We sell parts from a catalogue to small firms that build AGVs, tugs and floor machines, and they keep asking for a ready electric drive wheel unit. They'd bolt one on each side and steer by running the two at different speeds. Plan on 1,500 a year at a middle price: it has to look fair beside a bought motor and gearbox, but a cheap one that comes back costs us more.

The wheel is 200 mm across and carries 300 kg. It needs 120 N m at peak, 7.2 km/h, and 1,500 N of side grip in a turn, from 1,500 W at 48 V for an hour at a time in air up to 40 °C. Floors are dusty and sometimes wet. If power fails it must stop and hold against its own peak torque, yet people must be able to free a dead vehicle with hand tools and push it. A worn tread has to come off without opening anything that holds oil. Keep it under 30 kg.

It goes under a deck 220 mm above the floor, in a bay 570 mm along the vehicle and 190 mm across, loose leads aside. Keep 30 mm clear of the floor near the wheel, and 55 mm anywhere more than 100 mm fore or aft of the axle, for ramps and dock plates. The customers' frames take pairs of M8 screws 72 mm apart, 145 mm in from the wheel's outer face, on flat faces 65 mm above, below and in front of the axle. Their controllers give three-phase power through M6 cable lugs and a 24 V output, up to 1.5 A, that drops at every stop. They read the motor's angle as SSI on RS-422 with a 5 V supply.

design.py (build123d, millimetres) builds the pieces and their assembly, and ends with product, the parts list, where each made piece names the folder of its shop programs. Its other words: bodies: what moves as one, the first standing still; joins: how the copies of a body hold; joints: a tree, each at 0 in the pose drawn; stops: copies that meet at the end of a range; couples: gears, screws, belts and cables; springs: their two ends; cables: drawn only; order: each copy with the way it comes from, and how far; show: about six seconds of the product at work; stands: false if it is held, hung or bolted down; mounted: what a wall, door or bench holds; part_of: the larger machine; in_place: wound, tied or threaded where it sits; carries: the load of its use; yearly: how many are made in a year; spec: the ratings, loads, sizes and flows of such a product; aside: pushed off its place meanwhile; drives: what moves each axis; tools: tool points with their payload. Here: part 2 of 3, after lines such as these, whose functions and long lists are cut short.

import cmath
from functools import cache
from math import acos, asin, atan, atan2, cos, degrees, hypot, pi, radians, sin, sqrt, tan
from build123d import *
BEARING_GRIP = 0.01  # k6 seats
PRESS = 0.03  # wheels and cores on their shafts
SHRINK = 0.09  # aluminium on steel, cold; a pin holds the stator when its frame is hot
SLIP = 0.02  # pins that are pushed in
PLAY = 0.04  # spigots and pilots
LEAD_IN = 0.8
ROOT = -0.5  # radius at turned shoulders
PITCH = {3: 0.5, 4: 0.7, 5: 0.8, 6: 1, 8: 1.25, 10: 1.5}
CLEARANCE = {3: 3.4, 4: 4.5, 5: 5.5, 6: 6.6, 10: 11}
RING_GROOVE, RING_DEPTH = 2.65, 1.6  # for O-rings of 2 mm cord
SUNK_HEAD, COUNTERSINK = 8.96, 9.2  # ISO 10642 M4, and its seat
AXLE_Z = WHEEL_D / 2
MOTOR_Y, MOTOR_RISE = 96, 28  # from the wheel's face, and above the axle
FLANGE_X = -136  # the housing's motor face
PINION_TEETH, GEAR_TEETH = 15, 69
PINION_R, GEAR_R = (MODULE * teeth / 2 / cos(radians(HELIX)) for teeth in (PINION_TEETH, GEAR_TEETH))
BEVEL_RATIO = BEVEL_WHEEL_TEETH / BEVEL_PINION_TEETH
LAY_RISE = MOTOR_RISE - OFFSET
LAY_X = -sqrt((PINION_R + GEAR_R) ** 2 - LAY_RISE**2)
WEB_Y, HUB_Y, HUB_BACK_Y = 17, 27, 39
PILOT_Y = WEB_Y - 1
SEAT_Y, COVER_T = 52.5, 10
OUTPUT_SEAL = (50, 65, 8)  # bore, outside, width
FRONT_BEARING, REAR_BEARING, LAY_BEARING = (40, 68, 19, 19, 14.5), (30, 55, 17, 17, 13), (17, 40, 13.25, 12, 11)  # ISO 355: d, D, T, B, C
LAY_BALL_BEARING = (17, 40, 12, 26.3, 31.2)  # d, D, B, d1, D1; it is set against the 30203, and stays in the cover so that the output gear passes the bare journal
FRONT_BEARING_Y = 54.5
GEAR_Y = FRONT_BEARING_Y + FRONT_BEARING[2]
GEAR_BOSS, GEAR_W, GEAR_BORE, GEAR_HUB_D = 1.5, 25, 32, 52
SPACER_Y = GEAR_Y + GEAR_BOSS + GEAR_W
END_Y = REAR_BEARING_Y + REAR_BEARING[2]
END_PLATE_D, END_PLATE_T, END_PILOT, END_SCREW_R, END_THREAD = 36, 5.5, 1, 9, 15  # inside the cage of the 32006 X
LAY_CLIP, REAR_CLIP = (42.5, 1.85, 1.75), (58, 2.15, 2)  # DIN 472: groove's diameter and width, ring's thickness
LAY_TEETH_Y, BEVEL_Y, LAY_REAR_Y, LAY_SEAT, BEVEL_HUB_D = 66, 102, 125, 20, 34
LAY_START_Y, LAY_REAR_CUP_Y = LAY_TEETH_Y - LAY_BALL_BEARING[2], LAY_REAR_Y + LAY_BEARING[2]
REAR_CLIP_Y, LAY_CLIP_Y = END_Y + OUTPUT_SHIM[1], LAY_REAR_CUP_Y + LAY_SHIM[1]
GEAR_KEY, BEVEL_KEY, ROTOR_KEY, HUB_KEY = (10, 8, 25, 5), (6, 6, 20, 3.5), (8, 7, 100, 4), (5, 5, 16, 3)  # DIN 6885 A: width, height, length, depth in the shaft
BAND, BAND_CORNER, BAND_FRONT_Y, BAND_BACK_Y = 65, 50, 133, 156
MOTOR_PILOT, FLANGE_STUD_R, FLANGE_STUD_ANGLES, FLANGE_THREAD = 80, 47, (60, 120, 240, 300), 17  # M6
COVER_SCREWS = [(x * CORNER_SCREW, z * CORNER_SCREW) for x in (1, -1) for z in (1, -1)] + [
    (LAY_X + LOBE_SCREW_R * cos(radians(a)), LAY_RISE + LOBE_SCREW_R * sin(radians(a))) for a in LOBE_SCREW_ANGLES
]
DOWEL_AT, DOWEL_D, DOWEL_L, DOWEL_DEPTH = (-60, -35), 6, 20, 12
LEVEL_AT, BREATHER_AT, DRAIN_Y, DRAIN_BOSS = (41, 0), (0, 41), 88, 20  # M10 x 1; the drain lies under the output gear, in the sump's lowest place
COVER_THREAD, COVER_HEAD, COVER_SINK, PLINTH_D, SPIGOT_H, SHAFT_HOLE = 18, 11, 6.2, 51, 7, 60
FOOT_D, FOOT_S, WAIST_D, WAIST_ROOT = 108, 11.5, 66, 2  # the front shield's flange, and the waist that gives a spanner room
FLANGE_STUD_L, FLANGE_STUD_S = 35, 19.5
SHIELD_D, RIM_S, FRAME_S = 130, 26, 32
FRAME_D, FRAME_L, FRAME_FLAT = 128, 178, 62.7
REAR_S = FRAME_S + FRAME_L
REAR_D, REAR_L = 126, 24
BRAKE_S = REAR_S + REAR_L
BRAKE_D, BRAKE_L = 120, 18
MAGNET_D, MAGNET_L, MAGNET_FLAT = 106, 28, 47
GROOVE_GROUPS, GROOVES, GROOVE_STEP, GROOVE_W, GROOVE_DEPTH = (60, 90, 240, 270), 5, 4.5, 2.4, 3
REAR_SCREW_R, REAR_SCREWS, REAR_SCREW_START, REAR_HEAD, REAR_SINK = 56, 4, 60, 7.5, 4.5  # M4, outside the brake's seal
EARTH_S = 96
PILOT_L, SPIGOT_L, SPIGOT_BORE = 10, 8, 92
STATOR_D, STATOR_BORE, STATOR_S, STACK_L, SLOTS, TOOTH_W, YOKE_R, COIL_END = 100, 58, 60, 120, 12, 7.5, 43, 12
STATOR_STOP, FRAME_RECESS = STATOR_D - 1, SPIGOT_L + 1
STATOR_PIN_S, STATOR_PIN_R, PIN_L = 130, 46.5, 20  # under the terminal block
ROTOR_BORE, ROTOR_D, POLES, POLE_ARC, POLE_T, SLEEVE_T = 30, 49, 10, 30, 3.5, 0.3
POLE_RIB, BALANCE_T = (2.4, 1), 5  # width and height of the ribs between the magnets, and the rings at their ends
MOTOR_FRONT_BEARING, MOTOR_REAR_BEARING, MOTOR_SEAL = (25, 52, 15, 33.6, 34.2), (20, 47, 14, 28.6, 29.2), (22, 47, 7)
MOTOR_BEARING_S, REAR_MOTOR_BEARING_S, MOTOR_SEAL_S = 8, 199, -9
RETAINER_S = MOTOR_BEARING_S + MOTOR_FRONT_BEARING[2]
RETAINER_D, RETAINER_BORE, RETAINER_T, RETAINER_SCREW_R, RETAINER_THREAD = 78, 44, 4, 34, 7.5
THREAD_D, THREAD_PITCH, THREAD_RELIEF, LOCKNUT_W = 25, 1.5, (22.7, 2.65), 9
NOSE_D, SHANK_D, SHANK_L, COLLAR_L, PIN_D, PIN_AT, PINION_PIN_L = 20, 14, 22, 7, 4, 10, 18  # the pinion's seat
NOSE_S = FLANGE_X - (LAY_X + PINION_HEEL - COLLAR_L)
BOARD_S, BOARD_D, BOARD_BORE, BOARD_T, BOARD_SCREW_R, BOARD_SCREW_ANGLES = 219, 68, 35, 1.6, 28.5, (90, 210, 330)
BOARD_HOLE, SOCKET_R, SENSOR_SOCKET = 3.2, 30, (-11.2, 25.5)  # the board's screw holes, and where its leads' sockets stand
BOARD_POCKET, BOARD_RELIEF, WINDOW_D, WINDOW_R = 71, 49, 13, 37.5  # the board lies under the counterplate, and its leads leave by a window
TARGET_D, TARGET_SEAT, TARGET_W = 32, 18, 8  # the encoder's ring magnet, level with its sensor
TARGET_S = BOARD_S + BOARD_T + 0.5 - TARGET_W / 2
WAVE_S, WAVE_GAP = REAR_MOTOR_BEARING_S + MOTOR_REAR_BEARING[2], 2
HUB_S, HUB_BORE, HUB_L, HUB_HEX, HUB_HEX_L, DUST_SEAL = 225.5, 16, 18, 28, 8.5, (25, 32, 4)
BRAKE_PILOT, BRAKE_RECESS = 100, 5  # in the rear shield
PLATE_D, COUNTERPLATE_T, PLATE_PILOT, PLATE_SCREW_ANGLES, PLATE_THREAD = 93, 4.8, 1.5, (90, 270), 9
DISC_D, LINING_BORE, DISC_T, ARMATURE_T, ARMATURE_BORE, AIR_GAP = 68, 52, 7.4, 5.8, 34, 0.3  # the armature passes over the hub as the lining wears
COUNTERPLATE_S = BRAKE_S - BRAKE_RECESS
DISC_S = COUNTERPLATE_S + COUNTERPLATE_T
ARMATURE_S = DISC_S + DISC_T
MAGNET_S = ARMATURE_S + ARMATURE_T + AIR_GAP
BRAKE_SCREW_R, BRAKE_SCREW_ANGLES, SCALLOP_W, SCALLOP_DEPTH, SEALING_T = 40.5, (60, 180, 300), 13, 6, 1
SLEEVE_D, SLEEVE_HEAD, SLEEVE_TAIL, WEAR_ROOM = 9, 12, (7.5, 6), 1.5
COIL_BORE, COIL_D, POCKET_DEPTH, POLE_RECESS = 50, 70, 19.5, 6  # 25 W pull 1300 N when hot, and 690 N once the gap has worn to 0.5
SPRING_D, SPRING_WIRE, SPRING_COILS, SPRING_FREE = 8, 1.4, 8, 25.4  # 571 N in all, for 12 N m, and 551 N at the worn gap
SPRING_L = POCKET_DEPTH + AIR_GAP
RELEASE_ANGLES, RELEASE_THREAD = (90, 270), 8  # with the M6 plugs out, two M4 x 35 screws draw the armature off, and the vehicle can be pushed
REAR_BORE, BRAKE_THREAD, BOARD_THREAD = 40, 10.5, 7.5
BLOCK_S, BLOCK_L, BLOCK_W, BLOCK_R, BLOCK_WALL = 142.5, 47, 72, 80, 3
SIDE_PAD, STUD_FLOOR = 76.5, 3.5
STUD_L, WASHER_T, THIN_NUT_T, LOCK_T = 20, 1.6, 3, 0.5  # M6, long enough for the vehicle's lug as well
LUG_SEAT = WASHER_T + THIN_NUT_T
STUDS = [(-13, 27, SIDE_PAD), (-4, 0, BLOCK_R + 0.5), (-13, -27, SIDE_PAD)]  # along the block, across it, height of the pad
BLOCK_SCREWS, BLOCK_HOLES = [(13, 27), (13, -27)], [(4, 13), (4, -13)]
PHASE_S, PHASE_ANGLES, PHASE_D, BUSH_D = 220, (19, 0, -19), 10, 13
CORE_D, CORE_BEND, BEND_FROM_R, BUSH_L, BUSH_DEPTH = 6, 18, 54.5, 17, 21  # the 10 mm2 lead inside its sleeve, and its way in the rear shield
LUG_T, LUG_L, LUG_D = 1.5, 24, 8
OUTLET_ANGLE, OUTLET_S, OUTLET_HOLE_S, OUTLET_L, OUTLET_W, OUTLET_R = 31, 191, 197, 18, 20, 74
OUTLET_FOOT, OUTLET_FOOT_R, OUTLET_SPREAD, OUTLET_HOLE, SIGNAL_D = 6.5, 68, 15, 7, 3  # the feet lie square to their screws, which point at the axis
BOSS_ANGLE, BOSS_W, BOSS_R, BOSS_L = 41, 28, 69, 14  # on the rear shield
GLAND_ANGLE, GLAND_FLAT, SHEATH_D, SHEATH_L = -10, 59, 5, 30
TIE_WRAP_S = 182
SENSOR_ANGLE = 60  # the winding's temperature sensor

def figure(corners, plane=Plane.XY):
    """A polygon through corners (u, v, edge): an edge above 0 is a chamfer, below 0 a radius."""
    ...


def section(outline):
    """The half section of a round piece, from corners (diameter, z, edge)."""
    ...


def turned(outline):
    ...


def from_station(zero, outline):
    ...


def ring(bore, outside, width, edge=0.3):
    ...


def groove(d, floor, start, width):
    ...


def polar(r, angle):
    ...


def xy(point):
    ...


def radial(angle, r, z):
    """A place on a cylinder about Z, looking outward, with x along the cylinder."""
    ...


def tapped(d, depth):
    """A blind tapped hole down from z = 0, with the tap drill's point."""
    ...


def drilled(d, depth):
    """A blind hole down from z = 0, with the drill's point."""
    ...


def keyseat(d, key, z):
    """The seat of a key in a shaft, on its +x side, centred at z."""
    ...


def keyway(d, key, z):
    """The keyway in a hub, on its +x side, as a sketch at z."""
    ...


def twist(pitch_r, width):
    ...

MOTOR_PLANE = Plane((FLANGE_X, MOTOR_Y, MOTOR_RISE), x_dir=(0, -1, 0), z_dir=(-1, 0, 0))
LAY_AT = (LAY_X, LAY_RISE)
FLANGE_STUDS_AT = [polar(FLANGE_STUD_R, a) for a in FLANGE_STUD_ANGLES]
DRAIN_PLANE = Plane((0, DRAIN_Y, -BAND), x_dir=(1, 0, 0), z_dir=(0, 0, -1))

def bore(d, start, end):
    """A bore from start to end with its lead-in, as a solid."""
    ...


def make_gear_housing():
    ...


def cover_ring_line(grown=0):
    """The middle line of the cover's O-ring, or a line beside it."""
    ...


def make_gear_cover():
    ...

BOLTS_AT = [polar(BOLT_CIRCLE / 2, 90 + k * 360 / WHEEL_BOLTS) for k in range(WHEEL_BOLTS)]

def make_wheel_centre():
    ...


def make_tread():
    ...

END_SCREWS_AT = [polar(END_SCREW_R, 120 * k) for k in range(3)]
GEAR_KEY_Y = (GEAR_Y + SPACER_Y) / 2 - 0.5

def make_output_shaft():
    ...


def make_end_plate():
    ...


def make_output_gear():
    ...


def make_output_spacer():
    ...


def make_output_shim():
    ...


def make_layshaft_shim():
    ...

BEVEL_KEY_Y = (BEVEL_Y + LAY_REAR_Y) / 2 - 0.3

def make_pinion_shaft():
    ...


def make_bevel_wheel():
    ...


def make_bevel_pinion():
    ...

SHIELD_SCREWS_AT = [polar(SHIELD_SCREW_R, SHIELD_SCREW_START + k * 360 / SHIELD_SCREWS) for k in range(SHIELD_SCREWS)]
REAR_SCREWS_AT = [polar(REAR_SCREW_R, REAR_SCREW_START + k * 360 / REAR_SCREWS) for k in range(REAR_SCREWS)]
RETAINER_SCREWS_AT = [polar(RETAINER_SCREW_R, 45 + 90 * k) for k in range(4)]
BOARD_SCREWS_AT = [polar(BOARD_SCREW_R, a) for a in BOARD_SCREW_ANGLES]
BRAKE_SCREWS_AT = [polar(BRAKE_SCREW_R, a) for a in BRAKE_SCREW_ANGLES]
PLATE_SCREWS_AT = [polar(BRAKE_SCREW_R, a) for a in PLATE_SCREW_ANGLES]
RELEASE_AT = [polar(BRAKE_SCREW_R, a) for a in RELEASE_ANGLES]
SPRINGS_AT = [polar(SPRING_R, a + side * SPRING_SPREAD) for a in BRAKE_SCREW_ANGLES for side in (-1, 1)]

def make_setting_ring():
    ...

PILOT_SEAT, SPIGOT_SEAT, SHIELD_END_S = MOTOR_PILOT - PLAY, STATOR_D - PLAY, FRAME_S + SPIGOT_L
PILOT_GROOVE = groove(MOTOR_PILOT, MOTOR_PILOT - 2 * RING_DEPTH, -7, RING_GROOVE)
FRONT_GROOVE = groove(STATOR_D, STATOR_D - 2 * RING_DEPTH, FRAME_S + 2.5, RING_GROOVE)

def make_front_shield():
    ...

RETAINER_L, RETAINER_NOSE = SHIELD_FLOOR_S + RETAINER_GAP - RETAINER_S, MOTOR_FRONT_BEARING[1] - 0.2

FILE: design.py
RETAINER = [
    (RETAINER_BORE + 1, 0, 0.3), (RETAINER_NOSE, 0, 0.5), (RETAINER_NOSE, RETAINER_L, ROOT), (RETAINER_D, RETAINER_L, 0.3), (RETAINER_D, RETAINER_L + RETAINER_T, 0.5),
    (RETAINER_BORE + 1, RETAINER_L + RETAINER_T, 0.5),
]


def make_bearing_retainer():
    with BuildPart() as retainer:
        revolve(section(RETAINER), Axis.Z)
        with Locations(*RETAINER_SCREWS_AT):
            Hole(CLEARANCE[4] / 2)
    return retainer.part


def frame_section():
    with BuildSketch() as profile:
        Circle(FRAME_D / 2)
        with Locations((FRAME_FLAT + 5, 0)):
            Rectangle(10, 40, mode=Mode.SUBTRACT)
        for middle in GROOVE_GROUPS:
            with PolarLocations(FRAME_D / 2, GROOVES, middle - GROOVE_STEP * (GROOVES - 1) / 2, GROOVE_STEP * GROOVES):
                SlotOverall(2 * GROOVE_DEPTH, GROOVE_W, mode=Mode.SUBTRACT)
        Circle(STATOR_STOP / 2, mode=Mode.SUBTRACT)
    return profile.sketch


BLOCK_SPOT, BLOCK_THREAD, EARTH_THREAD, OUTLET_THREAD, FRAME_THREAD = 55.5, 9.3, 7, 9.5, 12
OUTLET_SCREW_S, OUTLET_FEET = OUTLET_S + OUTLET_L / 2, (OUTLET_SPREAD, -OUTLET_SPREAD)


def make_motor_frame():
    with BuildPart() as frame:
        extrude(frame_section(), amount=FRAME_L)
        add([bore(STATOR_D, 0, FRAME_RECESS), bore(STATOR_D, FRAME_L, STATOR_S - FRAME_S)], mode=Mode.SUBTRACT)
        with Locations(*[Location(at, (180, 0, 0)) for at in SHIELD_SCREWS_AT], *[(*at, FRAME_L) for at in REAR_SCREWS_AT]):
            add(tapped(4, FRAME_THREAD), mode=Mode.SUBTRACT)
        with Locations(radial(0, FRAME_FLAT, EARTH_S - FRAME_S)):
            add(tapped(5, EARTH_THREAD), mode=Mode.SUBTRACT)
        with Locations(radial(0, STATOR_D / 2, STATOR_PIN_S - FRAME_S)):
            Cylinder((PIN_D - PRESS) / 2, 2 * PIN_L, mode=Mode.SUBTRACT)
        with Locations(radial(0, BLOCK_SPOT, BLOCK_S - FRAME_S)):
            with Locations(*[(-x, y) for x, y in BLOCK_SCREWS]):
                add(tapped(5, BLOCK_THREAD), mode=Mode.SUBTRACT)
                Cylinder(3, 8, align=(Align.CENTER, Align.CENTER, Align.MIN), mode=Mode.SUBTRACT)
        with Locations(*[radial(OUTLET_ANGLE + a, FRAME_D / 2, OUTLET_SCREW_S - FRAME_S) for a in OUTLET_FEET]):
            add(tapped(4, OUTLET_THREAD), mode=Mode.SUBTRACT)
        with Locations(radial(OUTLET_ANGLE, FRAME_D / 2, OUTLET_HOLE_S - FRAME_S)):
            Cylinder(OUTLET_HOLE / 2, 40, mode=Mode.SUBTRACT)
    return frame.part


# The rear shield's origin is in its joint face.
BOARD_Z, REAR_SHOULDER_Z, RECESS_Z, REAR_BOSS_Z = BOARD_S - REAR_S, WAVE_S + WAVE_GAP - REAR_S, COUNTERPLATE_S - REAR_S, REAR_MOTOR_BEARING_S - 1 - REAR_S
RIB_Z, HOLLOW_Z = 2, 10
REAR_HOLLOW = [(63.6, REAR_BOSS_Z), (64.4, 0, -3), (84, HOLLOW_Z, -2), (SPIGOT_BORE - 1.2, HOLLOW_Z, -2), (SPIGOT_BORE, -SPIGOT_L)]  # as cast, round the phase leads' bend
REAR_SHIELD = [
    (BRAKE_PILOT, REAR_L, LEAD_IN), (BRAKE_PILOT, RECESS_Z, ROOT), (BOARD_POCKET, RECESS_Z, 0.5), (BOARD_POCKET, BOARD_Z, ROOT), (BOARD_RELIEF, BOARD_Z), (BOARD_RELIEF - 2, BOARD_Z - 1),
    (REAR_BORE, BOARD_Z - 1), (REAR_BORE, REAR_SHOULDER_Z), (MOTOR_REAR_BEARING[1] + 0.01, REAR_SHOULDER_Z), (MOTOR_REAR_BEARING[1] + 0.01, REAR_BOSS_Z, LEAD_IN), *REAR_HOLLOW,
    (SPIGOT_SEAT, -SPIGOT_L, LEAD_IN), (SPIGOT_SEAT, 0, ROOT), (REAR_D + 0.6, 0), (REAR_D - 0.6, REAR_L),
]
WINDOW_AT = polar(WINDOW_R, OUTLET_ANGLE)
REAR_GROOVE = groove(STATOR_D, STATOR_D - 2 * RING_DEPTH, -2.5 - RING_GROOVE, RING_GROOVE)


def rear_bosses(start):
    """The lead boss outside, and the ribs for the brake's screws inside."""
    with BuildPart() as bosses:
        with BuildSketch(Plane.XY.offset(start)):
            with PolarLocations(BOSS_R - 8, 1, BOSS_ANGLE):
                RectangleRounded(16 - 0.1 * start, BOSS_W - 0.1 * start, 4)
        extrude(amount=BOSS_L - start, taper=degrees(atan(0.05)))
        with BuildSketch(Plane.XY.offset(HOLLOW_Z + 1)):
            for angle in (*BRAKE_SCREW_ANGLES, *PLATE_SCREW_ANGLES):
                with PolarLocations(BRAKE_SCREW_R - 1, 1, angle):
                    Rectangle(16, 12)
        extrude(amount=RIB_Z - HOLLOW_Z - 1, taper=2)
    return bosses.part


def make_rear_shield():
    with BuildPart() as shield:
        add(rear_bosses(0))
        revolve(section([(0, BOARD_Z), (BOARD_POCKET, BOARD_Z), (BOARD_POCKET, REAR_L), (0, REAR_L)]), Axis.Z, mode=Mode.SUBTRACT)
        revolve(section(REAR_SHIELD), Axis.Z)
        revolve(section(REAR_GROOVE), Axis.Z, mode=Mode.SUBTRACT)
        with Locations(*[(*at, REAR_L) for at in REAR_SCREWS_AT]):
            CounterBoreHole(CLEARANCE[4] / 2, REAR_HEAD / 2, REAR_SINK)
        for places, z, hole in ((BRAKE_SCREWS_AT, RECESS_Z, tapped(5, BRAKE_THREAD)), (PLATE_SCREWS_AT, RECESS_Z, tapped(4, PLATE_THREAD)), (BOARD_SCREWS_AT, BOARD_Z, tapped(3, BOARD_THREAD))):
            with Locations(*[(*at, z) for at in places]):
                add(hole, mode=Mode.SUBTRACT)
        with Locations((*WINDOW_AT, RECESS_Z)):
            Hole(WINDOW_D / 2, RECESS_Z + 1)
        with Locations(*[radial(a, REAR_D / 2 + 1, PHASE_S - REAR_S) for a in PHASE_ANGLES]):
            add(drilled(BUSH_D, BUSH_DEPTH + 1), mode=Mode.SUBTRACT)
    return shield.part


MOTOR_JOURNAL, REAR_JOURNAL, ROTOR_SEAT, HUB_SEAT = MOTOR_FRONT_BEARING[0] + BEARING_GRIP, MOTOR_REAR_BEARING[0] + BEARING_GRIP, ROTOR_BORE + PRESS, HUB_BORE - 0.02
SHAFT_END_S = HUB_S + HUB_L + 3
THREAD_S, ROTOR_S, ROTOR_END_S = MOTOR_BEARING_S - LOCKNUT_W - 0.5, STATOR_S - BALANCE_T, STATOR_S + STACK_L + BALANCE_T + 1
TARGET_NECK = TARGET_SEAT - 0.06
MOTOR_SHAFT = from_station(NOSE_S, [
    (0, NOSE_S), (NOSE_D, NOSE_S, 0.5), (NOSE_D, MOTOR_SEAL_S - 6), (MOTOR_SEAL[0], MOTOR_SEAL_S - 3), (MOTOR_SEAL[0], THREAD_S), (THREAD_D, THREAD_S, 1.1), (THREAD_D, MOTOR_BEARING_S - 1),
    (MOTOR_JOURNAL, MOTOR_BEARING_S + 1), (MOTOR_JOURNAL, RETAINER_S, ROOT), (32, RETAINER_S, 0.5), (32, ROTOR_S - 8), (34, ROTOR_S - 5), (34, ROTOR_S), (ROTOR_SEAT, ROTOR_S, ROOT),
    (ROTOR_SEAT, ROTOR_END_S, 0.5), (28, ROTOR_END_S), (28, REAR_MOTOR_BEARING_S, 0.3), (REAR_JOURNAL, REAR_MOTOR_BEARING_S, ROOT), (REAR_JOURNAL, TARGET_S, 0.3), (TARGET_NECK, TARGET_S, -0.4),
    (TARGET_NECK, HUB_S, 0.2), (HUB_SEAT, HUB_S, -0.4), (HUB_SEAT, SHAFT_END_S, 0.5), (0, SHAFT_END_S),
])
THREAD_GROOVE = groove(THREAD_D + 1, THREAD_RELIEF[0], MOTOR_BEARING_S - 1.5 - NOSE_S, THREAD_RELIEF[1])
HUB_CLIP_GROOVE = groove(HUB_BORE + 1, 15.2, HUB_S + HUB_L - NOSE_S, 1.1)  # DIN 471 16 x 1
ROTOR_KEY_S, HUB_KEY_S, SOCKET_DEPTH = STATOR_S + STACK_L / 2, HUB_S + HUB_L / 2, SHANK_L + 1
SOCKET_DRILL = SHANK_D - 0.25
SOCKET = [(0, 0), (SHANK_D + 1, 0), (SHANK_D, 0.5), (SHANK_D, SOCKET_DEPTH), (SOCKET_DRILL, SOCKET_DEPTH), (SOCKET_DRILL, SOCKET_DEPTH + 1), (0, SOCKET_DEPTH + 1 + 0.3 * SOCKET_DRILL)]


def make_motor_shaft():
    with BuildPart() as shaft:
        revolve(section(MOTOR_SHAFT), Axis.Z)
        for cut in (THREAD_GROOVE, HUB_CLIP_GROOVE):
            revolve(section(cut), Axis.Z, mode=Mode.SUBTRACT)
        revolve(section(SOCKET), Axis.Z, mode=Mode.SUBTRACT)
        add([keyseat(ROTOR_BORE, ROTOR_KEY, ROTOR_KEY_S - NOSE_S), keyseat(HUB_BORE, HUB_KEY, HUB_KEY_S - NOSE_S)], mode=Mode.SUBTRACT)
        with Locations(radial(0, 0, PIN_AT)):
            Cylinder(PIN_D / 2, NOSE_D + 2, mode=Mode.SUBTRACT)
    return shaft.part


BALANCE_RING = ring(ROTOR_SEAT - 2 * PRESS, ROTOR_D + 2 * POLE_T, BALANCE_T, 0.5)


def make_balance_ring():
    return turned(BALANCE_RING)  # the holes that balance each rotor to G 2.5 are left out


def make_encoder_board():
    with BuildPart() as board:
        with BuildSketch():
            Circle(BOARD_D / 2)
            Circle(BOARD_BORE / 2, mode=Mode.SUBTRACT)
            with Locations(*BOARD_SCREWS_AT):
                Circle(BOARD_HOLE / 2, mode=Mode.SUBTRACT)
        extrude(amount=BOARD_T)
    return board.part


# ================================================================ brake
# Magnet body, coil, springs, armature, sleeves and housing are one unit, which is gauged and tried before it goes on.
# It stands on its three sleeves alone, so they set the air gap; the housing is shrunk on the magnet body and sealed in the rear shield's recess.
BRAKE_BORE, MAGNET_SEAT, HOUSING_GAP, HOUSING_SPIGOT = PLATE_D + 1, 97, 0.3, BRAKE_RECESS - 0.5
BRAKE_CORD, CORD_GROOVE, CORD_DEPTH = 1.5, 2, 1.15
HOUSING_GRIP = 0.06  # steel on steel, so it stays tight when the brake is hot
BRAKE_HOUSING = [
    (BRAKE_BORE, -HOUSING_SPIGOT, 0.3), (BRAKE_PILOT - PLAY, -HOUSING_SPIGOT, 0.4), (BRAKE_PILOT - PLAY, HOUSING_GAP, ROOT), (BRAKE_D, HOUSING_GAP, 0.5), (BRAKE_D, BRAKE_L, 0.5),
    (MAGNET_SEAT + 2 * CORD_GROOVE, BRAKE_L, 0.2), (MAGNET_SEAT + 2 * CORD_GROOVE, BRAKE_L - CORD_DEPTH, ROOT), (MAGNET_SEAT - HOUSING_GRIP, BRAKE_L - CORD_DEPTH, 0.2),
    (MAGNET_SEAT - HOUSING_GRIP, 2), (BRAKE_BORE, HOUSING_GAP),
]
BRAKE_GROOVE = groove(BRAKE_PILOT, BRAKE_PILOT - 2 * CORD_DEPTH, 1.2 - HOUSING_SPIGOT, CORD_GROOVE)


def make_brake_housing():
    with BuildPart() as housing:
        revolve(section(BRAKE_HOUSING), Axis.Z)
        revolve(section(BRAKE_GROOVE), Axis.Z, mode=Mode.SUBTRACT)
        with Locations(radial(GLAND_ANGLE, GLAND_FLAT, BRAKE_L / 2)):
            Box(BRAKE_L + 2, 30, 5, align=(Align.CENTER, Align.CENTER, Align.MIN), mode=Mode.SUBTRACT)
            Cylinder(6, 24, mode=Mode.SUBTRACT)  # M12 x 1.5
    return housing.part


# The counterplate and its seal shut the encoder's room against the lining's dust.
DUST_SEAL_Z = COUNTERPLATE_T - 0.2 - DUST_SEAL[2]
COUNTERPLATE = [
    (DUST_SEAL[0] + 2, -PLATE_PILOT, 0.3), (BOARD_POCKET - PLAY, -PLATE_PILOT, 0.4), (BOARD_POCKET - PLAY, 0, ROOT), (PLATE_D, 0, 0.3), (PLATE_D, COUNTERPLATE_T, 0.3),
    (DUST_SEAL[1], COUNTERPLATE_T, 0.4), (DUST_SEAL[1], DUST_SEAL_Z), (DUST_SEAL[0] + 2, DUST_SEAL_Z),
]


def make_counterplate():
    with BuildPart() as plate:
        revolve(section(COUNTERPLATE), Axis.Z)
        with Locations(*BRAKE_SCREWS_AT):
            Hole(CLEARANCE[5] / 2)
        with Locations(*[(*at, COUNTERPLATE_T) for at in PLATE_SCREWS_AT]):
            CounterSinkHole(CLEARANCE[4] / 2, COUNTERSINK / 2, counter_sink_angle=90)
    return plate.part


def armature_outline():
    with BuildSketch() as outline:
        Circle(PLATE_D / 2)
        Circle(ARMATURE_BORE / 2, mode=Mode.SUBTRACT)
        for angle in (*BRAKE_SCREW_ANGLES, GLAND_ANGLE):
            with PolarLocations(BRAKE_SCREW_R + 5, 1, angle):
                SlotCenterToCenter(10, SLEEVE_D + 0.3, mode=Mode.SUBTRACT)
    return outline.sketch


def make_armature():
    with BuildPart() as armature:
        extrude(armature_outline(), amount=ARMATURE_T)
        with Locations(*RELEASE_AT):
            Hole(2)  # M4
    return armature.part


MAGNET_SHOULDER = BRAKE_S + BRAKE_L - MAGNET_S
MAGNET_BODY = [
    (0, POLE_RECESS), (ARMATURE_BORE, POLE_RECESS), (ARMATURE_BORE, 0), (MAGNET_SEAT, 0, 0.4), (MAGNET_SEAT, MAGNET_SHOULDER, ROOT), (MAGNET_D, MAGNET_SHOULDER, 0.3),
    (MAGNET_D, MAGNET_L, 1), (0, MAGNET_L),
]  # the recess keeps the coil's field out of the shaft and the encoder
FLAT_FROM, LEAD_SLOT = 7, (6, 6, 43)  # the slot in which the coil's lead is potted: width, depth, radius of its end


def make_magnet_body():
    with BuildPart() as body:
        revolve(section(MAGNET_BODY), Axis.Z)
        with BuildSketch(Plane.XY.offset(FLAT_FROM)):
            with Locations((0, MAGNET_FLAT + 5)):
                Rectangle(60, 10)
        extrude(amount=MAGNET_L, mode=Mode.SUBTRACT)
        with BuildSketch(Plane.XY.offset(MAGNET_L)):
            for angle in BRAKE_SCREW_ANGLES:
                with PolarLocations(BRAKE_SCREW_R + 6, 1, angle):
                    SlotCenterToCenter(12, SCALLOP_W)
        extrude(amount=-SCALLOP_DEPTH, mode=Mode.SUBTRACT)
        with BuildSketch():  # pockets for coil and springs
            Circle(COIL_D / 2)
            Circle(COIL_BORE / 2, mode=Mode.SUBTRACT)
            with Locations(*SPRINGS_AT):
                Circle(SPRING_D / 2 + 0.25)
        extrude(amount=POCKET_DEPTH, mode=Mode.SUBTRACT)
        with BuildSketch():
            with PolarLocations(LEAD_SLOT[2] - 5, 1, GLAND_ANGLE):
                SlotCenterToCenter(10, LEAD_SLOT[0])
        extrude(amount=LEAD_SLOT[1], mode=Mode.SUBTRACT)
        with Locations(*[Location(at, (180, 0, 0)) for at in BRAKE_SCREWS_AT]):
            CounterBoreHole(CLEARANCE[5] / 2, SLEEVE_TAIL[0] / 2, SLEEVE_TAIL[1] + 1)
        with Locations(*[(*at, MAGNET_L) for at in RELEASE_AT]):
            CounterBoreHole((6 - PITCH[6]) / 2, 3, RELEASE_THREAD)  # M6
    return body.part


BRAKE_HUB = [(HUB_BORE, 0, 0.4), (DUST_SEAL[0], 0, LEAD_IN), (DUST_SEAL[0], HUB_L - HUB_HEX_L, ROOT), (32, HUB_L - HUB_HEX_L), (32, HUB_L, 1.5), (HUB_BORE, HUB_L, 0.3)]


def make_brake_hub():
    with BuildPart() as hub:
        revolve(section(BRAKE_HUB), Axis.Z)
        with BuildSketch():
            RegularPolygon(HUB_HEX / 2, 6, major_radius=False)
        extrude(amount=HUB_L, mode=Mode.INTERSECT)
        extrude(keyway(HUB_BORE, HUB_KEY, 0), amount=HUB_L, mode=Mode.SUBTRACT)
    return hub.part


SLEEVE_L = DISC_T + ARMATURE_T + AIR_GAP
SLEEVE_PIN = SLEEVE_TAIL[0] + PRESS
GUIDE_SLEEVE = [
    (CLEARANCE[5], 0), (SLEEVE_HEAD, 0, 0.2), (SLEEVE_HEAD, DISC_T - WEAR_ROOM, 0.2), (SLEEVE_D, DISC_T - WEAR_ROOM), (SLEEVE_D, SLEEVE_L), (SLEEVE_PIN, SLEEVE_L),
    (SLEEVE_PIN, SLEEVE_L + SLEEVE_TAIL[1], 0.3), (CLEARANCE[5], SLEEVE_L + SLEEVE_TAIL[1]),
]  # its head keeps the armature and the springs on the magnet body


def make_guide_sleeve():
    return turned(GUIDE_SLEEVE)


def make_brake_spring():
    return tube(SPRING_D - 2 * SPRING_WIRE, SPRING_D, SPRING_L)


# ================================================================ terminals
# The block's origin is on the motor's axis, x along it toward the gearbox, z outward.
def barrel(r):
    return Cylinder(r, BLOCK_L + 60, rotation=(0, 90, 0), mode=Mode.PRIVATE)


@cache
def block_outside():
    with BuildPart() as block:
        with BuildSketch(Plane.XY.offset(50)):
            RectangleRounded(BLOCK_L + 1, BLOCK_W + 1, 4)
        extrude(amount=BLOCK_R - 48, taper=1.5)
        add(barrel(BLOCK_R), mode=Mode.INTERSECT)
        fillet(block.faces().filter_by(GeomType.CYLINDER).sort_by(SortBy.AREA)[-1].edges(), 2)
        for x, y, pad in [*STUDS, *[(*at, SIDE_PAD) for at in BLOCK_SCREWS]]:
            with BuildSketch(Plane.XY.offset(pad - 6)):
                with Locations((x, y)):
                    Circle(6.8)
            extrude(amount=6, taper=3)
            with BuildSketch(Plane.XY.offset(pad)):
                with Locations((x, y)):
                    Circle(9)  # room for a socket
            extrude(amount=2.5, taper=-10, mode=Mode.SUBTRACT)
    return block.part


@cache
def block_hollow():
    """The room under the block, less its bosses."""
    with BuildPart() as hollow:
        with BuildSketch(Plane.XY.offset(45)):
            RectangleRounded(BLOCK_L + 1.2 - 2 * BLOCK_WALL, BLOCK_W + 1.2 - 2 * BLOCK_WALL, 1.5)
        extrude(amount=BLOCK_R - 45, taper=1.5)
        add(barrel(BLOCK_R - BLOCK_WALL), mode=Mode.INTERSECT)
        for x, y, pad in STUDS:  # a hexagon pocket keeps each stud's head from turning, well clear of the frame
            with BuildSketch(Plane.XY.offset(pad - STUD_FLOOR - 4)):
                with Locations((x, y)):
                    RegularPolygon(7.2, 6, major_radius=False, rotation=30)
            extrude(amount=10, taper=-1.5, mode=Mode.SUBTRACT)
            with BuildSketch(Plane.XY.offset(pad - STUD_FLOOR)):
                with Locations((x, y)):
                    RegularPolygon(5.08, 6, major_radius=False, rotation=30)
            extrude(amount=-4.5, taper=-1)
        with BuildSketch(Plane.XY.offset(45)):
            with Locations(*BLOCK_SCREWS):
                Circle(5)
            with Locations(*[(x, y * 1.2) for x, y in BLOCK_SCREWS]):
                Rectangle(4, 6)
        extrude(amount=BLOCK_R - 45, taper=-0.7, mode=Mode.SUBTRACT)
    return hollow.part


@cache
def block_holes():
    with BuildPart() as holes:
        for (x, y, *_), d, bottom in [*[(at, 6.2, at[2] - STUD_FLOOR) for at in STUDS], *[(at, 5.4, 54) for at in BLOCK_SCREWS], *[(at, 6, 73) for at in BLOCK_HOLES]]:
            with BuildSketch(Plane.XY.offset(bottom)):
                with Locations((x, y)):
                    Circle(d / 2)
            extrude(amount=BLOCK_R + 2 - bottom, taper=-0.7)
    return holes.part


def make_terminal_block():
    with BuildPart() as block:
        add(block_outside())
        add([barrel(FRAME_D / 2), block_hollow(), block_holes()], mode=Mode.SUBTRACT)
    return block.part


# The lead cover's origin is on the motor's axis, x outward, z along the axis.
CHANNEL_D, CHANNEL_R, SLOT_W = 9, 71.5, SIGNAL_D - 0.5


def outlet_outline():
    toe = lambda r: xy(complex(r, OUTLET_FOOT) * cmath.rect(1, radians(OUTLET_SPREAD)))
    heel = (OUTLET_FOOT_R - OUTLET_W / 2 * sin(radians(OUTLET_SPREAD))) / cos(radians(OUTLET_SPREAD))
    with BuildSketch() as outline:
        half = [toe(50), (*toe(OUTLET_FOOT_R), -1), (heel, OUTLET_W / 2, -3.2), (OUTLET_R, OUTLET_W / 2, -1)]
        add(figure([(x, -y, *edge) for x, y, *edge in half] + half[::-1]))
        Circle(FRAME_D / 2, mode=Mode.SUBTRACT)
    return outline.sketch


def make_lead_cover():
    with BuildPart() as cover:
        extrude(outlet_outline(), amount=OUTLET_L)
        with BuildSketch(radial(0, CHANNEL_R, OUTLET_HOLE_S - OUTLET_S)):
            Circle(CHANNEL_D / 2)
            with Locations((0, -OUTLET_W / 4)):
                SlotCenterToCenter(OUTLET_W / 2, SLOT_W, rotation=90)  # grips the lead
        extrude(amount=-12, mode=Mode.SUBTRACT)
        with Locations(*[radial(a, OUTLET_FOOT_R, OUTLET_L / 2) for a in OUTLET_FEET]):
            CounterSinkHole(CLEARANCE[4] / 2, COUNTERSINK / 2, 10, 90)
    return cover.part


# ================================================================ bought parts
def tube(bore_d, d, length):
    return turned([(bore_d, 0), (d, 0), (d, length), (bore_d, length)])


def hexagon(flats, z):
    with BuildSketch(Plane.XY.offset(z)) as sketch:
        RegularPolygon(flats / 2, 6, major_radius=False)
    return sketch.sketch


def hex_head(flats, z, height):
    corners, edge = flats / cos(radians(30)) + 0.1, flats / 16
    with BuildPart() as head:
        revolve(section([(0, z), (flats - 0.2, z), (corners, z + edge), (corners, z + height - edge), (flats - 0.2, z + height), (0, z + height)]), Axis.Z)
        extrude(hexagon(flats, z), amount=height, mode=Mode.INTERSECT)
    return head.part


@cache
def make_cap_screw(d, length):
    head, key = {3: (5.5, 2.5), 4: (7, 3), 5: (8.5, 4), 6: (10, 5)}[d]
    with BuildPart() as screw:
        revolve(section([(0, -length), (d, -length, min(0.12 * d, 0.6)), (d, 0), (head, 0), (head, d, 0.09 * d), (0, d)]), Axis.Z)
        extrude(hexagon(key, d), amount=-0.55 * d, mode=Mode.SUBTRACT)
    return screw.part


def make_button_screw(length):
    with BuildPart() as screw:  # M5
        with BuildSketch(Plane.XZ):
            with BuildLine():
                Polyline((2.2, 2.75), (0, 2.75), (0, -length), (1.9, -length), (2.5, 0.6 - length), (2.5, 0), (4.75, 0), (4.75, 0.5))
                RadiusArc((4.75, 0.5), (2.2, 2.75), -5.5)
            make_face()
        revolve(axis=Axis.Z)
        extrude(hexagon(3, 2.75), amount=-2, mode=Mode.SUBTRACT)
    return screw.part


def make_sunk_screw(length):
    with BuildPart() as screw:  # M4
        revolve(section([(0, -length), (4, -length, 0.48), (4, 2 - SUNK_HEAD / 2), (SUNK_HEAD, 0), (0, 0)]), Axis.Z)
        extrude(hexagon(2.5, 0), amount=-1.5, mode=Mode.SUBTRACT)
    return screw.part


def make_set_screw():
    with BuildPart() as screw:  # M6
        revolve(section([(0, -6), (6, -6, 0.6), (6, 0), (0, 0)]), Axis.Z)
        extrude(hexagon(3, 0), amount=-2.8, mode=Mode.SUBTRACT)
    return screw.part


def make_flange_stud():
    return turned([(0, -FLANGE_STUD_L), (6, -FLANGE_STUD_L, 0.6), (6, 0), (0, 0)])


def make_flange_nut():
    with BuildPart() as nut:
        revolve(section([(0, 0), (14, 0), (14, 1.1), (10, 2), (0, 2)]), Axis.Z)
        add(hex_head(10, 1, 5))
        Hole(3)
    return nut.part


def make_stud():
    with BuildPart() as stud:
        add(hex_head(10, 0, 4))
        revolve(section([(0, -STUD_L), (6, -STUD_L, 0.6), (6, 0), (0, 0)]), Axis.Z)
    return stud.part


def make_nut(height):
    with BuildPart() as nut:
        add(hex_head(10, 0, height))
        Hole(3)
    return nut.part


def make_wheel_bolt():
    with BuildPart() as bolt:
        revolve(section([(0, -20), (10, -20, 0.8), (10, 0), (17.5, 0), (17.5, 3.5, 1), (12.5, 4), (12.5, 7), (0, 7)]), Axis.Z)
        add(hex_head(15, 6.5, 7))
    return bolt.part


def make_oil_plug():
    with BuildPart() as plug:
        revolve(section([(0, -8), (10, -8, 0.6), (10, 0, 0.4), (0, 0)]), Axis.Z)  # its taper of 1:16 is left out
        extrude(hexagon(5, 0), amount=-4, mode=Mode.SUBTRACT)
    return plug.part

def make_breather():
    with BuildPart() as breather:
        revolve(section([(3, -8), (10, -8, 0.6), (10, 0), (14, 0), (14, 1), (9, 1), (9, 7), (13, 7), (13, 11, -1.5), (0, 11), (0, 8), (3, 8)]), Axis.Z)
        add(hex_head(14, 1, 5) - Cylinder(1.5, 16, mode=Mode.PRIVATE))
        with Locations(radial(0, 0, 6.5)):
            Box(1, 2, 10, mode=Mode.SUBTRACT)
    return breather.part


def make_cone(sizes):
    """Inner ring and rollers of a tapered roller bearing; the cup's back face is z = 0."""
    d, outside, total, width, _ = sizes
    small, large = d + 0.62 * (outside - d), d + 0.86 * (outside - d)
    start = total - width
    return turned([(d, start, 0.9), (d + 0.36 * (outside - d), start), (d + 0.36 * (outside - d), start + 1), (small + (large - small) * (start + 1) / total - 0.1, start + 1),
                   (large - 0.1 - (large - small) * 2 / total, total - 2), (d + 0.5 * (outside - d), total - 1), (d + 0.5 * (outside - d), total), (d, total, 0.9)])


def make_cup(sizes):
    d, outside, total, _, width = sizes
    small, large = d + 0.62 * (outside - d), d + 0.86 * (outside - d)
    return turned([(small, 0), (outside, 0, 0.9), (outside, width, 0.3), (small + (large - small) * width / total, width)])


def make_inner_ring(sizes):
    d, outside, width, shoulder, _ = sizes
    with BuildPart() as inner:
        revolve(section([(d, 0, 0.6), (shoulder, 0), (shoulder, width), (d, width, 0.6)]), Axis.Z)
        with Locations((0, 0, width / 2)):
            Torus((d + outside) / 4, 0.145 * (outside - d))  # the row of balls
    return inner.part


def make_outer_ring(sizes):
    d, outside, width, _, opening = sizes
    face = outside - 7
    with BuildPart() as outer:
        revolve(section([(opening, 0.3), (face, 0.3), (face, 0), (outside, 0, 0.6), (outside, width, 0.6), (face, width), (face, width - 0.3), (opening, width - 0.3)]), Axis.Z)
        with Locations((0, 0, width / 2)):
            Torus((d + outside) / 4, 0.145 * (outside - d) + 0.02, mode=Mode.SUBTRACT)
    return outer.part


def make_lip_seal(d, outside, width):
    """The back is z = 0, and the lip looks up, toward the oil."""
    return turned([(d + 1, 0), (outside, 0, 0.4), (outside, width, 0.4), (outside - 3, width), (outside - 3, 1.6), (d + 4, 1.6), (d + 4, width - 1.5), (d + 1, width - 1.5), (d - 0.4, width - 2.7), (d + 1.6, 2)])


def make_dust_seal(d, outside, width):
    """The back is z = 0, and the lip looks up, toward the brake."""
    return turned([(d + 1, 0), (outside, 0, 0.3), (outside, width, 0.3), (outside - 2, width), (outside - 2, 1.2), (d + 2.4, 1.2), (d + 1, width - 0.4), (d - 0.3, width - 0.9)])


def make_end_cap(d):
    return turned([(0, 0), (d, 0, 0.4), (d, 7, 0.4), (d - 3, 7), (d - 3, 1.5), (0, 1.5)])


def make_o_ring(bore_d, cord=2):
    with BuildPart() as o_ring:
        Torus((bore_d + cord) / 2, cord / 2)
    return o_ring.part


def make_cover_o_ring():
    line = cover_ring_line().wire()
    with BuildPart() as o_ring:
        with BuildSketch(Plane(line @ 0, z_dir=line % 0)):
            Circle(1)
        sweep(path=line)
    return o_ring.part


def make_circlip(bore_d, outside, thickness):
    with BuildPart() as clip:
        with BuildSketch():
            Circle(outside / 2)
            Circle(bore_d / 2, mode=Mode.SUBTRACT)
            with Locations((-outside / 2, 0)):
                Rectangle(outside / 2, bore_d / 6, mode=Mode.SUBTRACT)
        extrude(amount=thickness)
    return clip.part


def make_key(key):
    with BuildPart() as piece:
        with BuildSketch():
            SlotOverall(key[2], key[0])
        extrude(amount=key[1])
    return piece.part


def make_locknut():
    with BuildPart() as nut:  # KMK 5
        revolve(section([(THREAD_D, 0), (32, 0), (38, 2), (38, LOCKNUT_W, 0.3), (THREAD_D, LOCKNUT_W)]), Axis.Z)
        with PolarLocations(19, 4):
            Box(4, 5, 20, mode=Mode.SUBTRACT)
    return nut.part


def make_pin(d, length):
    return turned([(0, 0), (d, 0, 0.1 * d), (d, length, 0.1 * d), (0, length)])


def make_wave_washer():
    with BuildPart() as washer:
        with BuildSketch(Plane.XZ):
            with BuildLine():
                crests = [(x, (WAVE_GAP - 0.2) * (k % 2) - 0.1) for k, x in enumerate((-33, -22, 0, 22, 33), 1)]
                waves = [Spline([(x, z + lift) for x, z in crests[1:4]], tangents=[(1, 0), (1, 0)]) for lift in (0, 0.4)]
                Polyline(waves[0] @ 0, (-25, crests[1][1]), (-25, crests[1][1] + 0.4), waves[1] @ 0)
                Polyline(waves[0] @ 1, (25, crests[1][1]), (25, crests[1][1] + 0.4), waves[1] @ 1)
            make_face()
        extrude(amount=25, both=True)
        revolve(section([(40.5, -1), (46.4, -1), (46.4, 3), (40.5, 3)]), Axis.Z, mode=Mode.INTERSECT)
    return washer.part


def make_stator():
    with BuildPart() as stator:
        with BuildSketch():
            Circle(STATOR_BORE / 2 + 2.5)
            with PolarLocations(STATOR_BORE / 2, SLOTS, 180 / SLOTS):
                Rectangle(8, 2.5, mode=Mode.SUBTRACT)
            with PolarLocations((STATOR_BORE / 2 + YOKE_R) / 2 + 1, SLOTS):
                Rectangle(YOKE_R - STATOR_BORE / 2, TOOTH_W)
            Circle(STATOR_BORE / 2, mode=Mode.SUBTRACT)
            add(figure_ring(2 * YOKE_R, STATOR_D + SHRINK))
        extrude(amount=STACK_L)
        with BuildSketch(radial(0, STATOR_PIN_R - 0.5, STATOR_PIN_S - STATOR_S)):
            Circle((PIN_D + SLIP) / 2)  # drilled through the frame's hole once the stator is in
        extrude(amount=5, mode=Mode.SUBTRACT)
    return stator.part


def figure_ring(bore_d, d):
    with BuildSketch() as sketch:
        Circle(d / 2)
        Circle(bore_d / 2, mode=Mode.SUBTRACT)
    return sketch.sketch


def make_winding():
    with BuildPart() as winding:
        with BuildSketch(*[radial(k * 360 / SLOTS, STATOR_BORE / 2 + 3, STACK_L / 2) for k in range(SLOTS)]):
            RectangleRounded(STACK_L + 2 * COIL_END - 2, 16.4, 7)
            Rectangle(STACK_L, TOOTH_W, mode=Mode.SUBTRACT)
        extrude(amount=10)
        extrude(figure_ring(68, 83).moved(Location((0, 0, STACK_L + COIL_END - 2))), amount=2)
    return winding.part


def make_rotor_core():
    with BuildPart() as core:
        with BuildSketch():
            add(figure_ring(ROTOR_BORE, ROTOR_D))
            with PolarLocations(ROTOR_D / 2, POLES, POLE_ARC / 2 + 180 / POLES):
                Rectangle(2 * POLE_RIB[1], POLE_RIB[0])
            add(keyway(ROTOR_BORE, ROTOR_KEY, 0), mode=Mode.SUBTRACT)
        extrude(amount=STACK_L / 2)
        add(bore(ROTOR_BORE, 0, 2), mode=Mode.SUBTRACT)
    return core.part


def make_rotor_magnet():
    with BuildPart() as magnet:
        revolve(section([(ROTOR_D + 0.06, 0), (ROTOR_D + 2 * POLE_T, 0), (ROTOR_D + 2 * POLE_T, STACK_L), (ROTOR_D + 0.06, STACK_L)]), Axis.Z, POLE_ARC)
    return magnet.part


def make_friction_disc():
    with BuildPart() as disc:
        revolve(section([(0, 1), (LINING_BORE - 2, 1), (LINING_BORE, 0), (DISC_D, 0), (DISC_D, DISC_T), (LINING_BORE, DISC_T), (LINING_BORE - 2, DISC_T - 1), (0, DISC_T - 1)]), Axis.Z)
        extrude(hexagon(HUB_HEX + 0.15, 0), amount=DISC_T, mode=Mode.SUBTRACT)
    return disc.part


def make_lug():
    with BuildPart() as lug:
        with BuildSketch():
            with Locations((-3, 0)):
                SlotCenterToCenter(6, 11)
            Circle(3.2, mode=Mode.SUBTRACT)
        extrude(amount=LUG_T)
        with BuildSketch(Plane((-8.5, 0, LUG_D / 2 - 1), x_dir=(0, 1, 0), z_dir=(-1, 0, 0))):
            Circle(LUG_D / 2)
        extrude(amount=LUG_L - 14)
    return lug.part


def make_bush():
    """It grips the lead at its head, lines the whole hole, and opens inward for the bend."""
    return turned([(BUSH_D - 1.8, -BUSH_L), (BUSH_D + 0.4, -BUSH_L, 0.4), (BUSH_D + 0.4, 0), (16, 0), (16, 2, 0.8), (CORE_D - 0.2, 2), (CORE_D - 0.2, -6)])


def make_grommet():
    """Its head lies inside the frame, so a pull on the lead seats it."""
    return turned([(SIGNAL_D - 0.2, -1.5), (OUTLET_HOLE + 2, -1.5, 0.4), (OUTLET_HOLE + 2, 0), (OUTLET_HOLE + 0.6, 0), (OUTLET_HOLE + 0.6, 7, 0.6), (SIGNAL_D - 0.2, 7)])


def make_gland():
    with BuildPart() as gland:
        revolve(section([(0, -8), (12, -8), (12, 5.5), (16.7, 5.5), (16.7, 17, -3), (12, 22, -1), (0, 22)]), Axis.Z)
        extrude(hexagon(15, 0).rotate(Axis.Z, 30), amount=3.5)
        Hole(2)
    return gland.part


def make_plug():
    """A sealed eight-way plug; its lead enters at z = 0."""
    with BuildPart() as plug:
        for z, width, depth in ((0, 9, 7), (5, 19, 10), (14, 18, 10)):
            with BuildSketch(Plane.XY.offset(z)):
                RectangleRounded(width, depth, 2.5)
        loft(ruled=True)
        for z, length, width, depth in ((14, 32, 16, 10), (26, 2, 18, 12), (35, 11, 19, 12.5)):
            with BuildSketch(Plane.XY.offset(z)):
                RectangleRounded(width, depth, 2)
            extrude(amount=length)
        with Locations((0, 7, 34)):
            Box(5, 3, 14)
        with BuildSketch(Plane.XY.offset(46)):
            RectangleRounded(16, 9.5, 1.5)
        extrude(amount=-9, mode=Mode.SUBTRACT)
    return plug.part


def make_cable_tie(span):
    with BuildPart() as tie:
        with BuildSketch():
            SlotCenterToCenter(span, PHASE_D + 1.5)
            with Locations((-5, PHASE_D / 2 + 4)):
                Rectangle(5, 8)
                Rectangle(1.3, 50, rotation=8, align=(Align.CENTER, Align.MIN))
            SlotCenterToCenter(span, PHASE_D - 1, mode=Mode.SUBTRACT)
        extrude(amount=1.8, both=True)
    return tie.part


# ================================================================ placing
def axle(y, back=False):
    """On the wheel's axis at station y, looking away from the wheel's face, or back toward it."""
    return Location((0, y, AXLE_Z), (90 if back else -90, 0, 0))


def case(at, y, back=False):
    return Pos(at[0], 0, at[1]) * axle(y, back)


# the layshaft's and the rotor's angles, at which the teeth mesh
TOWARD_LAY = degrees(atan2(-LAY_RISE, LAY_X))
LAY_ANGLE = (TOWARD_LAY + 180 - twist(PINION_R, GEAR_Y + GEAR_BOSS - LAY_TEETH_Y) - (180 - TOWARD_LAY * GEAR_TEETH) / PINION_TEETH) % (360 / PINION_TEETH)
ROTOR_ANGLE = LAY_ANGLE * BEVEL_RATIO
MOTOR = Pos(0, 0, AXLE_Z) * MOTOR_PLANE.location


def layshaft(y, back=False):
    return case(LAY_AT, y, back) * Rot(0, 0, -LAY_ANGLE if back else LAY_ANGLE)


def motor(s, at=(0, 0), back=False):
    """On the motor at station s, looking toward the brake, or back toward the gearbox."""
    return MOTOR * Location((*at, s), (180 if back else 0, 0, 0))


def rotor(s):
    return motor(s) * Rot(0, 0, -ROTOR_ANGLE)


def in_seat(d, key):
    return radial(0, d / 2 - key[3], 0).location


def on_motor(angle, r, s):
    return MOTOR * radial(angle, r, s).location


BLOCK = Location((FLANGE_X - BLOCK_S, MOTOR_Y, AXLE_Z + MOTOR_RISE), (90, 0, 0))
OUTLET = motor(OUTLET_S) * Rot(0, 0, OUTLET_ANGLE)
PLUG = Plane((-365, 14, 181), x_dir=(0.1, 0.45, -0.9), z_dir=(-0.61, -0.76, -0.24)).location
LUG_ENDS = [BLOCK * Pos(x - LUG_L + 5.5, y, pad + LUG_SEAT + LUG_D / 2 - 1) for x, y, pad in STUDS]
LOWER_LEADS = [Vector(FLANGE_X - TIE_WRAP_S, end.position.Y, end.position.Z) for end in LUG_ENDS[1:]]
SUNK = Pos(0, 0, (SUNK_HEAD - COUNTERSINK) / 2)
TIE_WRAP = Plane((LOWER_LEADS[0] + LOWER_LEADS[1]) / 2, x_dir=LOWER_LEADS[0] - LOWER_LEADS[1], z_dir=(1, 0, 0)).location

if __name__ == "__main__":
    lay_shim, magnet, rotor_core = make_layshaft_shim(), make_rotor_magnet(), make_rotor_core()
    sleeve, spring, wheel_bolt, oil_plug, spigot_ring = make_guide_sleeve(), make_brake_spring(), make_wheel_bolt(), make_oil_plug(), make_o_ring(STATOR_D - 4)
    stud, thin_nut, nut, lug, bush = make_stud(), make_nut(THIN_NUT_T), make_nut(5.2), make_lug(), make_bush()
    washer_5, washer_6, lock_washer, sealing_washer = tube(5.3, 10, 1), tube(6.4, 12, WASHER_T), tube(6.4, 12, LOCK_T), tube(5.7, 10, SEALING_T)
    flange_stud, flange_nut, sunk_screw, release_plug = make_flange_stud(), make_flange_nut(), make_sunk_screw(12), make_set_screw()
    balance_ring, brake_ring = make_balance_ring(), make_o_ring(MAGNET_SEAT, BRAKE_CORD)
    assembly = Compound(children=[
        Pos(0, 0, AXLE_Z) * make_gear_housing(),  # Gear housing-1
        axle(SEAT_Y, True) * make_gear_cover(),  # Gear cover-1
        axle(SEAT_Y - RING_DEPTH / 2, True) * make_cover_o_ring(),  # Cover O-ring-1
        *[case(at, SEAT_Y - COVER_T + COVER_SINK, True) * make_cap_screw(6, 20) for at in COVER_SCREWS],  # Cover screw
        case(DOWEL_AT, SEAT_Y - COVER_T + 1) * make_pin(DOWEL_D, DOWEL_L),  # Cover dowel-1
        *[place * Pos(0, 0, -0.5) * oil_plug for place in (Pos(0, 0, AXLE_Z) * DRAIN_PLANE.location, case(LEVEL_AT, BAND_BACK_Y))],  # Oil plug
        case(BREATHER_AT, BAND_BACK_Y) * make_breather(),  # Breather-1
        axle(0) * make_wheel_centre(),  # Wheel centre-1
        axle(0) * make_tread(),  # Tread-1
        *[case(at, WEB_Y, True) * wheel_bolt for at in BOLTS_AT],  # Wheel bolt
        axle(PILOT_Y) * make_output_shaft(),  # Output shaft-1
        axle(SEAT_Y - COVER_T) * make_lip_seal(*OUTPUT_SEAL),  # Output seal-1
        axle(FRONT_BEARING_Y) * make_cone(FRONT_BEARING),  # Front output bearing cone-1
        axle(FRONT_BEARING_Y) * make_cup(FRONT_BEARING),  # Front output bearing cup-1
        axle(GEAR_KEY_Y) * in_seat(GEAR_BORE, GEAR_KEY) * make_key(GEAR_KEY),  # Gear key-1
        axle(GEAR_Y) * make_output_gear(),  # Output gear-1
        axle(SPACER_Y) * make_output_spacer(),  # Output spacer-1
        axle(END_Y, True) * make_cone(REAR_BEARING),  # Rear output bearing cone-1
        axle(END_Y, True) * make_cup(REAR_BEARING),  # Rear output bearing cup-1
        axle(END_Y) * make_end_plate(),  # End plate-1
        *[axle(END_Y + END_PLATE_T) * Pos(at) * make_cap_screw(6, 20) for at in END_SCREWS_AT],  # End plate screw
        axle(END_Y) * make_output_shim(),  # Output shim-1
        axle(REAR_CLIP_Y) * make_circlip(49, REAR_CLIP[0], REAR_CLIP[2]),  # Output circlip-1
        axle(BAND_BACK_Y - LEAD_IN, True) * make_end_cap(REAR_BEARING[1]),  # Output cap-1
        layshaft(LAY_START_Y) * make_pinion_shaft(),  # Pinion shaft-1
        layshaft(BEVEL_KEY_Y) * in_seat(LAY_SEAT, BEVEL_KEY) * make_key(BEVEL_KEY),  # Bevel key-1
        layshaft(MOTOR_Y, True) * make_bevel_wheel(),  # Bevel wheel-1
        layshaft(LAY_START_Y) * make_inner_ring(LAY_BALL_BEARING),  # Front layshaft bearing inner-1
        case(LAY_AT, LAY_START_Y) * make_outer_ring(LAY_BALL_BEARING),  # Front layshaft bearing outer-1
        layshaft(LAY_REAR_CUP_Y, True) * make_cone(LAY_BEARING),  # Layshaft bearing cone-1
        case(LAY_AT, LAY_REAR_CUP_Y, True) * make_cup(LAY_BEARING),  # Layshaft bearing cup-1
        *[place * lay_shim for place in (case(LAY_AT, LAY_START_Y, True), case(LAY_AT, LAY_REAR_CUP_Y))],  # Layshaft shim
        case(LAY_AT, LAY_CLIP_Y) * make_circlip(34, LAY_CLIP[0], LAY_CLIP[2]),  # Layshaft circlip-1
        case(LAY_AT, BAND_BACK_Y - LEAD_IN, True) * make_end_cap(LAY_BEARING[1]),  # Layshaft cap-1
        *[motor(FLANGE_STUD_S, at) * flange_stud for at in FLANGE_STUDS_AT],  # Flange stud
        *[motor(FOOT_S, at) * flange_nut for at in FLANGE_STUDS_AT],  # Flange nut
        motor(0) * make_setting_ring(),  # Setting ring-1
        motor(0) * make_front_shield(),  # Front shield-1
        motor(PILOT_GROOVE[0][1] + RING_GROOVE / 2) * make_o_ring(MOTOR_PILOT - 4),  # Pilot O-ring-1
        *[motor(s + RING_GROOVE / 2) * spigot_ring for s in (FRONT_GROOVE[0][1], REAR_S + REAR_GROOVE[0][1])],  # Spigot O-ring
        motor(MOTOR_SEAL_S + MOTOR_SEAL[2], back=True) * make_lip_seal(*MOTOR_SEAL),  # Motor seal-1
        motor(MOTOR_BEARING_S) * make_inner_ring(MOTOR_FRONT_BEARING),  # Front motor bearing inner-1
        motor(MOTOR_BEARING_S) * make_outer_ring(MOTOR_FRONT_BEARING),  # Front motor bearing outer-1
        motor(RETAINER_S) * make_bearing_retainer(),  # Bearing retainer-1
        *[motor(RETAINER_S + RETAINER_L + RETAINER_T, at) * make_cap_screw(4, 10) for at in RETAINER_SCREWS_AT],  # Retainer screw
        rotor(NOSE_S) * make_motor_shaft(),  # Motor shaft-1
        rotor(MOTOR_BEARING_S) * Rot(180, 0, 0) * make_locknut(),  # Locknut-1
        rotor(FLANGE_X - LAY_X) * Rot(0, 180, 0) * make_bevel_pinion(),  # Bevel pinion-1
        rotor(NOSE_S + PIN_AT) * radial(0, -PINION_PIN_L / 2, 0).location * turned(ring(2.4, PIN_D, PINION_PIN_L, 0.2)),  # Pinion pin-1
        rotor(ROTOR_KEY_S) * in_seat(ROTOR_BORE, ROTOR_KEY) * make_key(ROTOR_KEY),  # Rotor key-1
        *[rotor(STATOR_S + k * STACK_L / 2) * rotor_core for k in range(2)],  # Rotor core
        *[rotor(s) * balance_ring for s in (ROTOR_S, STATOR_S + STACK_L)],  # Balance ring
        *[rotor(STATOR_S) * Rot(0, 0, k * 360 / POLES) * magnet for k in range(POLES)],  # Rotor magnet
        rotor(STATOR_S) * tube(ROTOR_D + 2 * POLE_T + 0.04, ROTOR_D + 2 * (POLE_T + SLEEVE_T), STACK_L),  # Rotor sleeve-1
        rotor(TARGET_S) * turned(ring(TARGET_SEAT, TARGET_D, TARGET_W, 0.4)),  # Encoder magnet-1
        motor(FRAME_S) * make_motor_frame(),  # Motor frame-1
        motor(STATOR_S) * make_stator(),  # Stator-1
        motor(STATOR_S) * make_winding(),  # Winding-1
        on_motor(0, STATOR_PIN_R, STATOR_PIN_S) * make_pin(PIN_D, PIN_L),  # Stator pin-1
        on_motor(OUTLET_ANGLE, STATOR_D / 2 - 0.2, OUTLET_HOLE_S) * make_grommet(),  # Encoder grommet-1
        motor(STATOR_S + STACK_L + COIL_END, polar(38, SENSOR_ANGLE)) * make_pin(4, 5),  # Thermistor-1
        *[motor(RIM_S, at, True) * make_cap_screw(4, 16) for at in SHIELD_SCREWS_AT],  # Shield screw
        motor(REAR_S) * make_rear_shield(),  # Rear shield-1
        motor(WAVE_S) * make_wave_washer(),  # Wave washer-1
        motor(REAR_MOTOR_BEARING_S) * make_inner_ring(MOTOR_REAR_BEARING),  # Rear motor bearing inner-1
        motor(REAR_MOTOR_BEARING_S) * make_outer_ring(MOTOR_REAR_BEARING),  # Rear motor bearing outer-1
        motor(BOARD_S) * make_encoder_board(),  # Encoder board-1
        *[motor(BOARD_S + BOARD_T, at) * make_cap_screw(3, 8) for at in BOARD_SCREWS_AT],  # Board screw
        *[on_motor(a, REAR_D / 2 + 0.3, PHASE_S) * bush for a in PHASE_ANGLES],  # Lead bush
        *[motor(BRAKE_S - REAR_SINK, at) * make_cap_screw(4, 30) for at in REAR_SCREWS_AT],  # Rear shield screw
        rotor(HUB_KEY_S) * in_seat(HUB_BORE, HUB_KEY) * make_key(HUB_KEY),  # Hub key-1
        rotor(HUB_S) * make_brake_hub(),  # Brake hub-1
        rotor(HUB_S + HUB_L) * make_circlip(15.2, 21, 1),  # Hub circlip-1
        motor(COUNTERPLATE_S) * make_counterplate(),  # Counterplate-1
        *[motor(DISC_S, at) * SUNK * sunk_screw for at in PLATE_SCREWS_AT],  # Counterplate screw
        motor(COUNTERPLATE_S + DUST_SEAL_Z) * make_dust_seal(*DUST_SEAL),  # Dust seal-1
        rotor(DISC_S) * make_friction_disc(),  # Friction disc-1
        motor(ARMATURE_S) * make_armature(),  # Armature-1
        *[motor(DISC_S, at) * sleeve for at in BRAKE_SCREWS_AT],  # Guide sleeve
        motor(BRAKE_S) * make_brake_housing(),  # Brake housing-1
        *[motor(BRAKE_S + z) * brake_ring for z in (BRAKE_GROOVE[0][1] + CORD_GROOVE / 2, BRAKE_L - CORD_DEPTH / 2)],  # Brake O-ring
        motor(MAGNET_S) * make_magnet_body(),  # Magnet body-1
        motor(MAGNET_S + 1) * tube(COIL_BORE + 0.4, COIL_D - 0.4, POCKET_DEPTH - 1),  # Brake coil-1
        *[motor(MAGNET_S - AIR_GAP, at) * spring for at in SPRINGS_AT],  # Brake spring
        *[motor(MAGNET_S + MAGNET_L - SCALLOP_DEPTH, at) * sealing_washer for at in BRAKE_SCREWS_AT],  # Sealing washer
